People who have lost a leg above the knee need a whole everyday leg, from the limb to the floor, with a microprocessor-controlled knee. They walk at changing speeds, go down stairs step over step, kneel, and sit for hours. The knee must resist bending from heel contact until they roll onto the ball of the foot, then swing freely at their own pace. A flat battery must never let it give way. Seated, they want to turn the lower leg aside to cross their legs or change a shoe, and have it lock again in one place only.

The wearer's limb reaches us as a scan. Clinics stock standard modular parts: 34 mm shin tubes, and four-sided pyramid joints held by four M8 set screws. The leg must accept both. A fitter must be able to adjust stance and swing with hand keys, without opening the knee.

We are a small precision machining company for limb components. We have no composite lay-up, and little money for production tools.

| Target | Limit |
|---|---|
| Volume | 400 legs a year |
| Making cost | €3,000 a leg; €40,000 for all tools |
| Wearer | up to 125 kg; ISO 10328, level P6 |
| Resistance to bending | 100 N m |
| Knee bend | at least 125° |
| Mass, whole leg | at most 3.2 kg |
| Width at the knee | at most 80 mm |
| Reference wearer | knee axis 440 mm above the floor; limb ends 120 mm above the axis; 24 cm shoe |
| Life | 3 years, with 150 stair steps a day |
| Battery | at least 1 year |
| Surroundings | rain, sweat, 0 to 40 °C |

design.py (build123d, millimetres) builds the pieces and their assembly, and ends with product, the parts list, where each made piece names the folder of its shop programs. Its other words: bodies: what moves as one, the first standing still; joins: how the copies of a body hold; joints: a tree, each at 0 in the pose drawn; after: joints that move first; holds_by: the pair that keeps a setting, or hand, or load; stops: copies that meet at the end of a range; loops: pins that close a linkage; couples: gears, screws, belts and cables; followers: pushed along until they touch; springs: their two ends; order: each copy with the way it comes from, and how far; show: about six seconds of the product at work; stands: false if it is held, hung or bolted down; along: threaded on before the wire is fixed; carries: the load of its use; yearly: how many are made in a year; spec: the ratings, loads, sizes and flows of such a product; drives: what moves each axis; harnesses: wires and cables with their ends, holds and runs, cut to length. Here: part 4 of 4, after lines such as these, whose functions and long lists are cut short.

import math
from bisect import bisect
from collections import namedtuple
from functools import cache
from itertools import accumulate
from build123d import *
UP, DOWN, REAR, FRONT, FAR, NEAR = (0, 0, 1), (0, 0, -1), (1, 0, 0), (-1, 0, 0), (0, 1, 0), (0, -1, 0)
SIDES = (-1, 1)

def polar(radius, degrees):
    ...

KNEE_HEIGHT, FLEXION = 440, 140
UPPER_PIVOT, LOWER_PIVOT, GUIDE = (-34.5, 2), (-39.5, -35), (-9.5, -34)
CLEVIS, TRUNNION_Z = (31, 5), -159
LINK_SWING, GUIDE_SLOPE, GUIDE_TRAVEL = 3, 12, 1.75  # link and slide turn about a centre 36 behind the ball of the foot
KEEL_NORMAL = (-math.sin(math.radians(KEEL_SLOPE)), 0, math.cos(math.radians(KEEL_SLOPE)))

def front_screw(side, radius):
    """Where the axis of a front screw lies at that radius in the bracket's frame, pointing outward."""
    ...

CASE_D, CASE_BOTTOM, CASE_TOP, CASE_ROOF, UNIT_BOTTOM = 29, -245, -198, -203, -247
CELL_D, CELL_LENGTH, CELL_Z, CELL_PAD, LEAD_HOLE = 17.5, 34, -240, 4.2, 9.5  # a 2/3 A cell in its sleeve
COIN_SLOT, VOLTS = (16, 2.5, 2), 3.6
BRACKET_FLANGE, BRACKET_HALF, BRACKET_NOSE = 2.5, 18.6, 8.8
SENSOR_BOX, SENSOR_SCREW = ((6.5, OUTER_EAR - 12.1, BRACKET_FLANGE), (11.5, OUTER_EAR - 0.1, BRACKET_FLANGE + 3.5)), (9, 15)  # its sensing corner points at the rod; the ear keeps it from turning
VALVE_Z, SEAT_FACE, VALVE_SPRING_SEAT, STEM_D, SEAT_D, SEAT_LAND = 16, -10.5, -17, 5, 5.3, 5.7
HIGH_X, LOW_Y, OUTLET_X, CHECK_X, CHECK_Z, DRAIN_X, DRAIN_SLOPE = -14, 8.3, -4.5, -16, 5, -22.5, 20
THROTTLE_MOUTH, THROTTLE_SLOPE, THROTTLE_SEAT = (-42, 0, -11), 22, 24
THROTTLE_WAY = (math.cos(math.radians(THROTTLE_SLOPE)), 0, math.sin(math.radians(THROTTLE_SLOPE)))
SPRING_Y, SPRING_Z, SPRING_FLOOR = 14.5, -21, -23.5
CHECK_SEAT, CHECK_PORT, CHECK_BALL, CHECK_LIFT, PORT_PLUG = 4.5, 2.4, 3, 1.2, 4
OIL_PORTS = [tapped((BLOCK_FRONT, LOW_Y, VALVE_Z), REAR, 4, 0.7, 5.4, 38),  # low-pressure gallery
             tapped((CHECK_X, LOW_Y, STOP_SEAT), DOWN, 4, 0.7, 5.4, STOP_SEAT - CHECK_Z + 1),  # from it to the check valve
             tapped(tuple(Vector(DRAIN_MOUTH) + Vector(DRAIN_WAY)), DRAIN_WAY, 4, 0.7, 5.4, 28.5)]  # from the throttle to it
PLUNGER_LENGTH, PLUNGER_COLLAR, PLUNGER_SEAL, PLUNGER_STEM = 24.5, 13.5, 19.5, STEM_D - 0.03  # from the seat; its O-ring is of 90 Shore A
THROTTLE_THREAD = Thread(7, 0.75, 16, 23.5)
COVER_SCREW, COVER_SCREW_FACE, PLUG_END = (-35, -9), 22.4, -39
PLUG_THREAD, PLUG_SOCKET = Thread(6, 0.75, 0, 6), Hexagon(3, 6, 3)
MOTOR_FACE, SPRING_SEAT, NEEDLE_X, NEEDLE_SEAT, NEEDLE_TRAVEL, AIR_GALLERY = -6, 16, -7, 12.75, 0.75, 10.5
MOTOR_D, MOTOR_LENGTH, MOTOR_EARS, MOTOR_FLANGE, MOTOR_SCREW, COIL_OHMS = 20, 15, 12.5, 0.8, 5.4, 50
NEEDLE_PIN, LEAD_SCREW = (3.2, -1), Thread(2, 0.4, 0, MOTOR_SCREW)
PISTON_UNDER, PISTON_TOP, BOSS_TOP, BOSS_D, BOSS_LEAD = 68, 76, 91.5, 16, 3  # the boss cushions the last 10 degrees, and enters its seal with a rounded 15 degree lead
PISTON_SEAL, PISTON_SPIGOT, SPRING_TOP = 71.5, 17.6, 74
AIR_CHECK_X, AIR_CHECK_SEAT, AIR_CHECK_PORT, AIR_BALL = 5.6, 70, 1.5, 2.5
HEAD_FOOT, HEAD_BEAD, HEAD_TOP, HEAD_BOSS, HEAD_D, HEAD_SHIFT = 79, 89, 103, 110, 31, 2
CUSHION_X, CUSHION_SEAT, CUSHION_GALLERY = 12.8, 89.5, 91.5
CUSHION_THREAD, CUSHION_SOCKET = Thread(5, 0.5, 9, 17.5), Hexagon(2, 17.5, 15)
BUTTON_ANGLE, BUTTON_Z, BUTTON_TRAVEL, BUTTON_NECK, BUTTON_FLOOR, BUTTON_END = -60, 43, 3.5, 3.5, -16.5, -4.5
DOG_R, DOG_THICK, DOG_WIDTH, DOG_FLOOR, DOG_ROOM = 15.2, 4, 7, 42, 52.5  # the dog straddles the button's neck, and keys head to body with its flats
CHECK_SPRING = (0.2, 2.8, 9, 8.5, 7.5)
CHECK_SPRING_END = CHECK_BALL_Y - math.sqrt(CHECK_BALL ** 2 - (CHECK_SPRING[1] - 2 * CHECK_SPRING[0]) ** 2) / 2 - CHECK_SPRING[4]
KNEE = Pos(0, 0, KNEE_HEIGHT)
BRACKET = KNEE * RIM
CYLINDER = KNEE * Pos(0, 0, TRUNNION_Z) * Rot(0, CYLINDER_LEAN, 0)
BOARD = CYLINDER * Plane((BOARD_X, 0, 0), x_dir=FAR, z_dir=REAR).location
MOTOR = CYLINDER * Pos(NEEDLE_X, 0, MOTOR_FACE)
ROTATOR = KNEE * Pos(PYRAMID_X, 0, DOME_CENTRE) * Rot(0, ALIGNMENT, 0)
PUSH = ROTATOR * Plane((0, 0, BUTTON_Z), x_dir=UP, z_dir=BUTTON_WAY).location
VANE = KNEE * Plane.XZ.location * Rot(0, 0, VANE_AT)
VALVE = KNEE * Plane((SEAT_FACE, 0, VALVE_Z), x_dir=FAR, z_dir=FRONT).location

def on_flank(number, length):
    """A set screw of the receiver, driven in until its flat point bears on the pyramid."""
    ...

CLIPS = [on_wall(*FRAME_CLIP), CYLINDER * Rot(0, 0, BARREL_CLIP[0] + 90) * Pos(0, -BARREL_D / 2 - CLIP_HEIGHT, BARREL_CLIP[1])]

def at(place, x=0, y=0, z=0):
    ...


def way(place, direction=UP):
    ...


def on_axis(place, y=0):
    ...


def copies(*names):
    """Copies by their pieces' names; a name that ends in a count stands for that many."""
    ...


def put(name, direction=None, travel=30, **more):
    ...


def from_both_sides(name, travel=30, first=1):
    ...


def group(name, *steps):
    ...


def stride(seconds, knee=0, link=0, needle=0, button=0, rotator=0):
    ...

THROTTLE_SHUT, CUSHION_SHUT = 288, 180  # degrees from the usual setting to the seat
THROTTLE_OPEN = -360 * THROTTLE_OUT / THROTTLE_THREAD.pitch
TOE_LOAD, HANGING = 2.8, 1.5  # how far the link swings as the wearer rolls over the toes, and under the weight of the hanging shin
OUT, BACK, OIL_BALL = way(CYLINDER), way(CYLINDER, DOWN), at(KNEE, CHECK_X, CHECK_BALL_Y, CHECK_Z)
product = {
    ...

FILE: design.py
    "joints": [
        {"name": "sensing link", "type": "hinge", "on": "shin", "moves": "link", "at": on_axis(LOWER_PIVOT), "axis": NEAR, "range": [0, LINK_SWING], "after": {"knee": 0}},
        {"name": "upper pivot", "type": "hinge", "on": "link", "moves": "damper", "at": on_axis(UPPER_PIVOT), "axis": FAR},
        {"name": "knee", "type": "hinge", "on": "damper", "moves": "thigh", "at": on_axis((0, 0)), "axis": FAR, "range": [0, FLEXION], "holds_by": "load",
         "after": {"sensing link": 0}},
        {"name": "switching valve", "type": "slide", "on": "damper", "moves": "plunger", "at": at(VALVE), "axis": FRONT, "range": [0, 0.9]},
        {"name": "oil check valve", "type": "slide", "on": "damper", "moves": "oil ball", "at": OIL_BALL, "axis": NEAR, "range": [0, CHECK_LIFT], "holds_by": "load"},
        {"name": "yielding", "type": "screw", "on": "damper", "moves": "throttle", "at": at(KNEE, *THROTTLE_MOUTH), "axis": THROTTLE_WAY, "pitch": THROTTLE_THREAD.pitch,
         "range": [THROTTLE_OPEN, THROTTLE_SHUT], "holds_by": ["Throttle O-ring-1", "Damper body-1"]},
        *({"name": f"sensitivity {k}", "type": "screw", "on": "link", "moves": f"plug {k}", "at": at(KNEE, PLUG_END, s * SPRING_Y, SPRING_Z), "axis": REAR,
           "pitch": PLUG_THREAD.pitch, "range": [-180, 1440], "holds_by": [f"Sensitivity plug-{k}", f"Link spring-{k}"]} for k, s in enumerate(SIDES, 1)),
        {"name": "cushion", "type": "screw", "on": "cylinder", "moves": "cushion needle", "at": at(CYLINDER, CUSHION_X, 0, HEAD_TOP), "axis": BACK, "pitch": CUSHION_THREAD.pitch,
         "range": [-720, CUSHION_SHUT], "holds_by": ["Cushion needle O-ring-1", "Cylinder head-1"]},  # its useful turns; beyond them it unscrews, to be cleaned
        {"name": "trunnion", "type": "hinge", "on": "shin", "moves": "cylinder", "at": at(CYLINDER), "axis": FAR},
        {"name": "piston", "type": "slide", "on": "cylinder", "moves": "rod", "at": at(CYLINDER, z=HEAD_BOSS), "axis": BACK},
        {"name": "air check valve", "type": "slide", "on": "rod", "moves": "air ball", "at": at(CYLINDER, AIR_CHECK_X, 0, AIR_CHECK_SEAT), "axis": BACK, "range": [0, 1.1],
         "holds_by": "load"},
        {"name": "air needle", "type": "slide", "on": "cylinder", "moves": "needle", "at": at(CYLINDER, NEEDLE_X), "axis": BACK, "range": [-NEEDLE_TRAVEL, NEEDLE_TRAVEL]},
        {"name": "motor", "type": "hinge", "on": "cylinder", "moves": "motor rotor", "at": at(MOTOR), "axis": OUT},
        {"name": "button", "type": "slide", "on": "thigh", "moves": "button", "at": at(PUSH), "axis": way(PUSH, DOWN), "range": [0, BUTTON_TRAVEL]},
        {"name": "rotator", "type": "hinge", "on": "thigh", "moves": "socket", "at": at(ROTATOR, z=DOG_ROOM + 2), "axis": way(ROTATOR), "after": {"button": BUTTON_TRAVEL}}],
    "stops": [{"joint": "knee", "at": 0, "between": ["Knee plate-1", "Extension stop-1"]},
              {"joint": "sensing link", "at": LINK_SWING, "between": ["Slide roller-1", "Damper body-1"]},
              {"joint": "yielding", "at": THROTTLE_SHUT, "between": ["Throttle needle-1", "Damper body-1"]},
              {"joint": "yielding", "at": THROTTLE_OPEN, "between": ["Throttle needle-1", "Throttle stop pin-1"]},
              {"joint": "cushion", "at": CUSHION_SHUT, "between": ["Cushion needle-1", "Cylinder head-1"]},
              {"joint": "oil check valve", "at": CHECK_LIFT, "between": ["Oil check ball-1", "Check screw-1"]},
              {"joint": "button", "at": 0, "between": ["Rotator dog-1", "Rotator body-1"]},
              {"joint": "button", "at": BUTTON_TRAVEL, "between": ["Rotator dog-1", "Rotator body-1"]}],
    "loops": [{"between": ["damper", "shin"], "type": "slot", "at": on_axis(GUIDE), "axis": FAR, "along": way(Rot(0, GUIDE_SLOPE, 0), REAR)},
              {"between": ["rod", "thigh"], "at": on_axis(CLEVIS), "axis": FAR}],
    "followers": [{"joint": "switching valve", "between": ["Valve plunger-1", "Tappet screw-1"], "toward": 1}],
    "couples": [{"follows": "motor", "drive": "air needle", "ratio": 360 / LEAD_SCREW.pitch, "between": ["Motor lead screw-1", "Air needle-1"]}],
    "drives": [{"joint": "air needle", "by": ["Stepping motor-1", "Motor lead screw-1"], "rated": 6, "peak": 9, "speed": 4}],
    "springs": [{"copy": "Return spring-1", "from": ["cylinder", at(CYLINDER, z=SPRING_SEAT)], "to": ["rod", at(CYLINDER, z=SPRING_TOP)]},
                {"copy": "Valve spring-1", "from": ["damper", at(KNEE, VALVE_SPRING_SEAT, 0, VALVE_Z)], "to": ["plunger", at(VALVE, z=PLUNGER_COLLAR)]},
                {"copy": "Check spring-1", "from": ["damper", at(KNEE, CHECK_X, CHECK_SPRING_END, CHECK_Z)],
                 "to": ["oil ball", at(KNEE, CHECK_X, CHECK_SPRING_END + CHECK_SPRING[4], CHECK_Z)]},
                {"copy": "Button spring-1", "from": ["thigh", at(PUSH, z=BUTTON_FLOOR)], "to": ["button", at(PUSH, z=BUTTON_END)]},
                *({"copy": f"Link spring-{k}", "from": ["damper", at(KNEE, SPRING_FLOOR, s * SPRING_Y, SPRING_Z)], "to": [f"plug {k}", at(KNEE, PLUG_END, s * SPRING_Y, SPRING_Z)]}
                  for k, s in enumerate(SIDES, 1))],
    # One rail: the 3.6 V cell (J1) feeds controller, sensor (J3) and the motor's two bridges (J2) through a 500 mA fuse; 145 mA flow only while the needle is stepped.
    "harnesses": [
        {"name": "Motor lead", "after": "Board screw-2",
         "ends": {"board": {"board": "Control board-1", "ref": "J2"},
                  "motor": {"on": "Stepping motor-1", "by": "lead", "at": at(MOTOR, y=-MOTOR_D / 2, z=-7.5), "out": NEAR, "row": OUT, "pitch": 1}},
         "runs": [["motor", 26, at(CYLINDER, -4, -15.5, -13), at(CYLINDER, 6, -16, -12), "board"]],
         "wires": [[net, f"motor.{pin + 1}", f"board.{pin + 1}", "AWG30 silicone " + colour, VOLTS / COIL_OHMS]
                   for pin, (net, colour) in enumerate((("A1", "black"), ("A2", "brown"), ("B2", "orange"), ("B1", "yellow")))]},
        {"name": "Sensor lead", "after": "Lead clip-2",  # it goes in with the cylinder; its upper end is clipped and plugged through the open rear
         "ends": {"board": {"board": "Control board-1", "ref": "J3"},
                  "sensor": {"on": "Proximity sensor-1", "by": "JST SH 3", "at": at(BRACKET, SENSOR_BOX[1][0], 17, BRACKET_FLANGE + 1.8), "out": way(BRACKET, REAR),
                             "row": FAR, "after": "Front screw-2"}},
         "holds": {"upper": {"by": "Lead clip-1", "at": at(CLIPS[0]), "along": DOWN, "after": "Trunnion pin-2"}, "lower": {"by": "Lead clip-2", "at": at(CLIPS[1]), "along": BACK}},
         "runs": [["sensor", 50, at(KNEE, 16, 19, -48), "upper", 57, "lower", 45, at(CYLINDER, 10.5, 16, -2), "board"]],
         "wires": [[net, f"sensor.{pin + 1}", f"board.{pin + 1}", "AWG30 silicone " + colour, 0.001]
                   for pin, (net, colour) in enumerate((("BENT", "white"), ("+3V6", "red"), ("GND", "black")))]},
        {"name": "Battery lead", "after": "Board screw-2",  # its loop lets the cell be drawn out of the case and unplugged there
         "ends": {"board": {"board": "Control board-1", "ref": "J1"},
                  "cell": {"on": "Battery-1", "by": "JST SH 2", "at": at(KNEE, z=CELL_Z + CELL_LENGTH), "out": UP, "row": FAR}},
         "runs": [["cell", 105, *(at(KNEE, *polar(12, angle), CASE_TOP + 4) for angle in (60, 130, 200, 270)), at(KNEE, 15, -5, -189), "board"]],
         "wires": [["BAT", "cell.1", "board.1", "AWG30 silicone red", 0.15], ["GND", "cell.2", "board.2", "AWG30 silicone black", 0.15]]}],
    "order": [
        group("rotor", put("Vane rotor"), put("Vane cord", way(VANE, REAR), 10), *from_both_sides("Side cord", 20), put("Vane seal", way(VANE, REAR), 15)),
        group("cover", put("Damper cover"), put("Journal bush-1", NEAR), put("Shaft O-ring-1", FAR), put("Shaft seal-1", FAR), put("Cover O-ring", FAR)),
        group("valve", put("Valve plunger"), put("Plunger O-ring", FRONT), put("Valve gland", FRONT), put("Gland O-ring", REAR), put("Valve spring", REAR)),
        group("throttle", put("Throttle needle"), put("Throttle O-ring", THROTTLE_WAY)),
        group("top", put("Knee plate"), put("Pyramid", DOWN, 70)),
        *(group(f"roller {k}", put(f"Slide roller-{k}"), {"put": [f"Needle cup-{k}", f"Needle cage-{k}"], "from": FAR, "travel": 30}) for k in (1, 2)),
        group("damper", put("Damper body"), put("Journal bush-2", FAR), *from_both_sides("Upper bush"), put("Shaft O-ring-2", NEAR, 45), put("Shaft seal-2", NEAR, 45),
              put("Valve seat", FRONT), *from_both_sides("Roller track"), *from_both_sides("Roller track", first=3), put("Hub cord", NEAR, 45), put("Oil compensator", NEAR, 40),
              put("Expansion plug", UP), put("Oil check ball", NEAR, 40), put("Check spring", NEAR, 40), put("Check screw", NEAR), put("@rotor", NEAR, 55), put("@cover", NEAR),
              put("@valve", FRONT), put("@throttle", -Vector(THROTTLE_WAY), 35), put("Throttle stop pin", FAR),
              *(put(name, -Vector(bore.along)) for name, bore in zip(copies("Oil port screw x3"), OIL_PORTS)),
              put("Extension stop", UP), *from_both_sides("Thrust washer"), put("@top", (1, 0, 1), 70), put("Knee shaft", FAR, 70),
              *from_both_sides("Axis cap"), *from_both_sides("Axis screw"), put("@roller 1", NEAR), put("@roller 2", FAR)),
        group("joint", put("Base bracket"), *from_both_sides("Lower bush"), put("Proximity sensor", way(BRACKET, REAR)), put("Sensor screw", way(BRACKET, DOWN)),
              put("@damper", UP, 50), *from_both_sides("Guide pin"), *from_both_sides("Lock screw"), put("Front link", FRONT), put("Link shim x4", FRONT, 20),
              put("Upper link pin", FAR, 50), put("Lower link pin", FAR, 50),
              *from_both_sides("Link cap"), *from_both_sides("Link cap", first=3), *from_both_sides("Cap lock screw"), *from_both_sides("Cap lock screw", first=3),
              put("Link spring x2", FRONT, 40), put("Sensitivity plug x2", FRONT), put("Tappet screw", FRONT)),
        group("needle", put("Air needle"), put("Needle O-ring", OUT)),
        group("rod", put("Piston rod"), put("Magnet", BACK, 60)),
        group("piston", put("Piston"), put("Piston seal", OUT), put("Pipe O-ring", OUT), put("Pipe washer", OUT), put("Air check ball", BACK), put("Ball retainer", BACK),
              put("@rod", OUT)),
        group("cushion valve", put("Cushion needle"), put("Cushion needle O-ring", BACK)),
        group("head", put("Cylinder head"), put("Rod seal", OUT), put("Rod bush", OUT), put("Cushion seal", BACK), put("Barrel O-ring", BACK),
              put("@cushion valve", OUT), put("Air port screw-2", way(CYLINDER, FRONT))),
        group("module", put("Cylinder base"), *from_both_sides("Trunnion bush"), put("Barrel lock ring", OUT), put("Base O-ring", OUT),
              put("Air port screw-1", way(CYLINDER, FRONT)), put("Standpipe", OUT), put("@needle", BACK),
              put("Needle pin", way(CYLINDER, REAR)), {"put": copies("Stepping motor", "Motor lead screw"), "from": BACK, "travel": 20}, put("Motor screw x2", BACK),
              put("Cylinder barrel", OUT, 80), put("Return spring", OUT, 80), put("@piston", OUT, 40), put("@head", OUT, 95), put("Rod nut", OUT), put("Rod eye", OUT),
              put("Eye bush", FAR), put("Control board", way(BOARD)), put("Board screw x2", way(BOARD)), put("Lead clip-2", way(CLIPS[1], NEAR))),
        *(group(f"trunnion {k}", put(f"Trunnion pin-{k}"), put(f"Trunnion O-ring-{k}", (0, -s, 0), 10)) for k, s in enumerate(SIDES, 1)),
        group("battery", put("Battery case"), put("Battery pad", DOWN, 50), put("Inner clamp", UP, 55)),
        group("knee", put("Frame"), put("Lead clip-1", NEAR, 15), *from_both_sides("Trunnion insert"), put("@module", UP, 200), put("@trunnion 1", NEAR), put("@trunnion 2", FAR),
              put("@joint", way(BRACKET), 40), *from_both_sides("Frame washer"), *from_both_sides("Side screw"),
              *(put(name, way(BRACKET * front_screw(s, 0).location)) for name, s in zip(copies("Frame sleeve x2", "Front screw x2"), 2 * SIDES)),
              put("Clevis bolt", FAR), put("@battery", DOWN, 55), put("Retaining screw", FRONT), put("Outer clamp", DOWN, 60), put("Clamp bolt x2", FAR),
              put("Battery", DOWN, 50), put("Battery cap", DOWN), put("Front cover", FRONT, 40), *from_both_sides("Cover screw")),
        put("Keel"), put("Heel spring", -Vector(KEEL_NORMAL)), put("Heel bolt x2", KEEL_NORMAL, 23), put("Heel wedge", REAR), put("Foot shell", DOWN, 80),
        put("Arch pad", -Vector(KEEL_NORMAL)), put("Tube adapter", UP), put("Adapter bolt x2", UP, 70), put("Tube", UP, 60), put("Pinch bolt", FAR), put("@knee", UP, 50),
        group("rotator", put("Rotator body"), put("Button spring", way(PUSH), 45), put("Rotator button", way(PUSH)), put("Rotator dog", way(ROTATOR)),
              put("Rotator head", way(ROTATOR)), put("Rotator washer", way(ROTATOR)), put("Rotator nut", way(ROTATOR)), put("Socket plate", way(ROTATOR)),
              put("Plate screw x4", way(ROTATOR)), put("Socket", way(ROTATOR)), put("Socket anchor", way(ROTATOR), 250), put("Socket screw x4", way(ROTATOR), 260),
              put("End pad", way(ROTATOR), 250), put("Suction valve", FAR)),
        put("@rotator", way(ROTATOR)), put("Rear alignment screw", way(on_flank(0, 0))),
        *(put(name, way(on_flank(number + 1, 0))) for number, name in enumerate(copies("Alignment screw x3")))],
    "show": [stride(0.6, knee=15), stride(0.4), stride(0.3, link=TOE_LOAD), stride(0.7, knee=65, link=HANGING, needle=-0.5), stride(0.7, needle=-0.5),
             stride(1.3, knee=FLEXION, needle=NEEDLE_TRAVEL), stride(1.1), stride(0.2, button=BUTTON_TRAVEL), stride(0.5, button=BUTTON_TRAVEL, rotator=90),
             stride(0.5, button=BUTTON_TRAVEL), stride(0.2)],
    "stands": False,  # it is worn: the wearer's limb holds the socket
    "carries": [{"on": ["Socket anchor-1"], "newtons": 1226}],
    "spec": {"grams": 2810, "volts": VOLTS,
             "loads": [{"joint": "knee", "newton_metres": 100}, {"in": "Damper body-1", "bar": 216}],
             "flows": [{"of": "oil", "bar": 86, "in": at(KNEE, HIGH_X, 0, -12), "out": at(KNEE, 7, LOW_Y, VALVE_Z), "open": {"sensing link": LINK_SWING}},
                       {"of": "air", "bar": 6, "in": at(CYLINDER, NEEDLE_X, 0, SPRING_SEAT + 2), "out": at(CYLINDER, 0, 6, BOSS_TOP + 2), "open": {"air needle": NEEDLE_TRAVEL}}]},
}
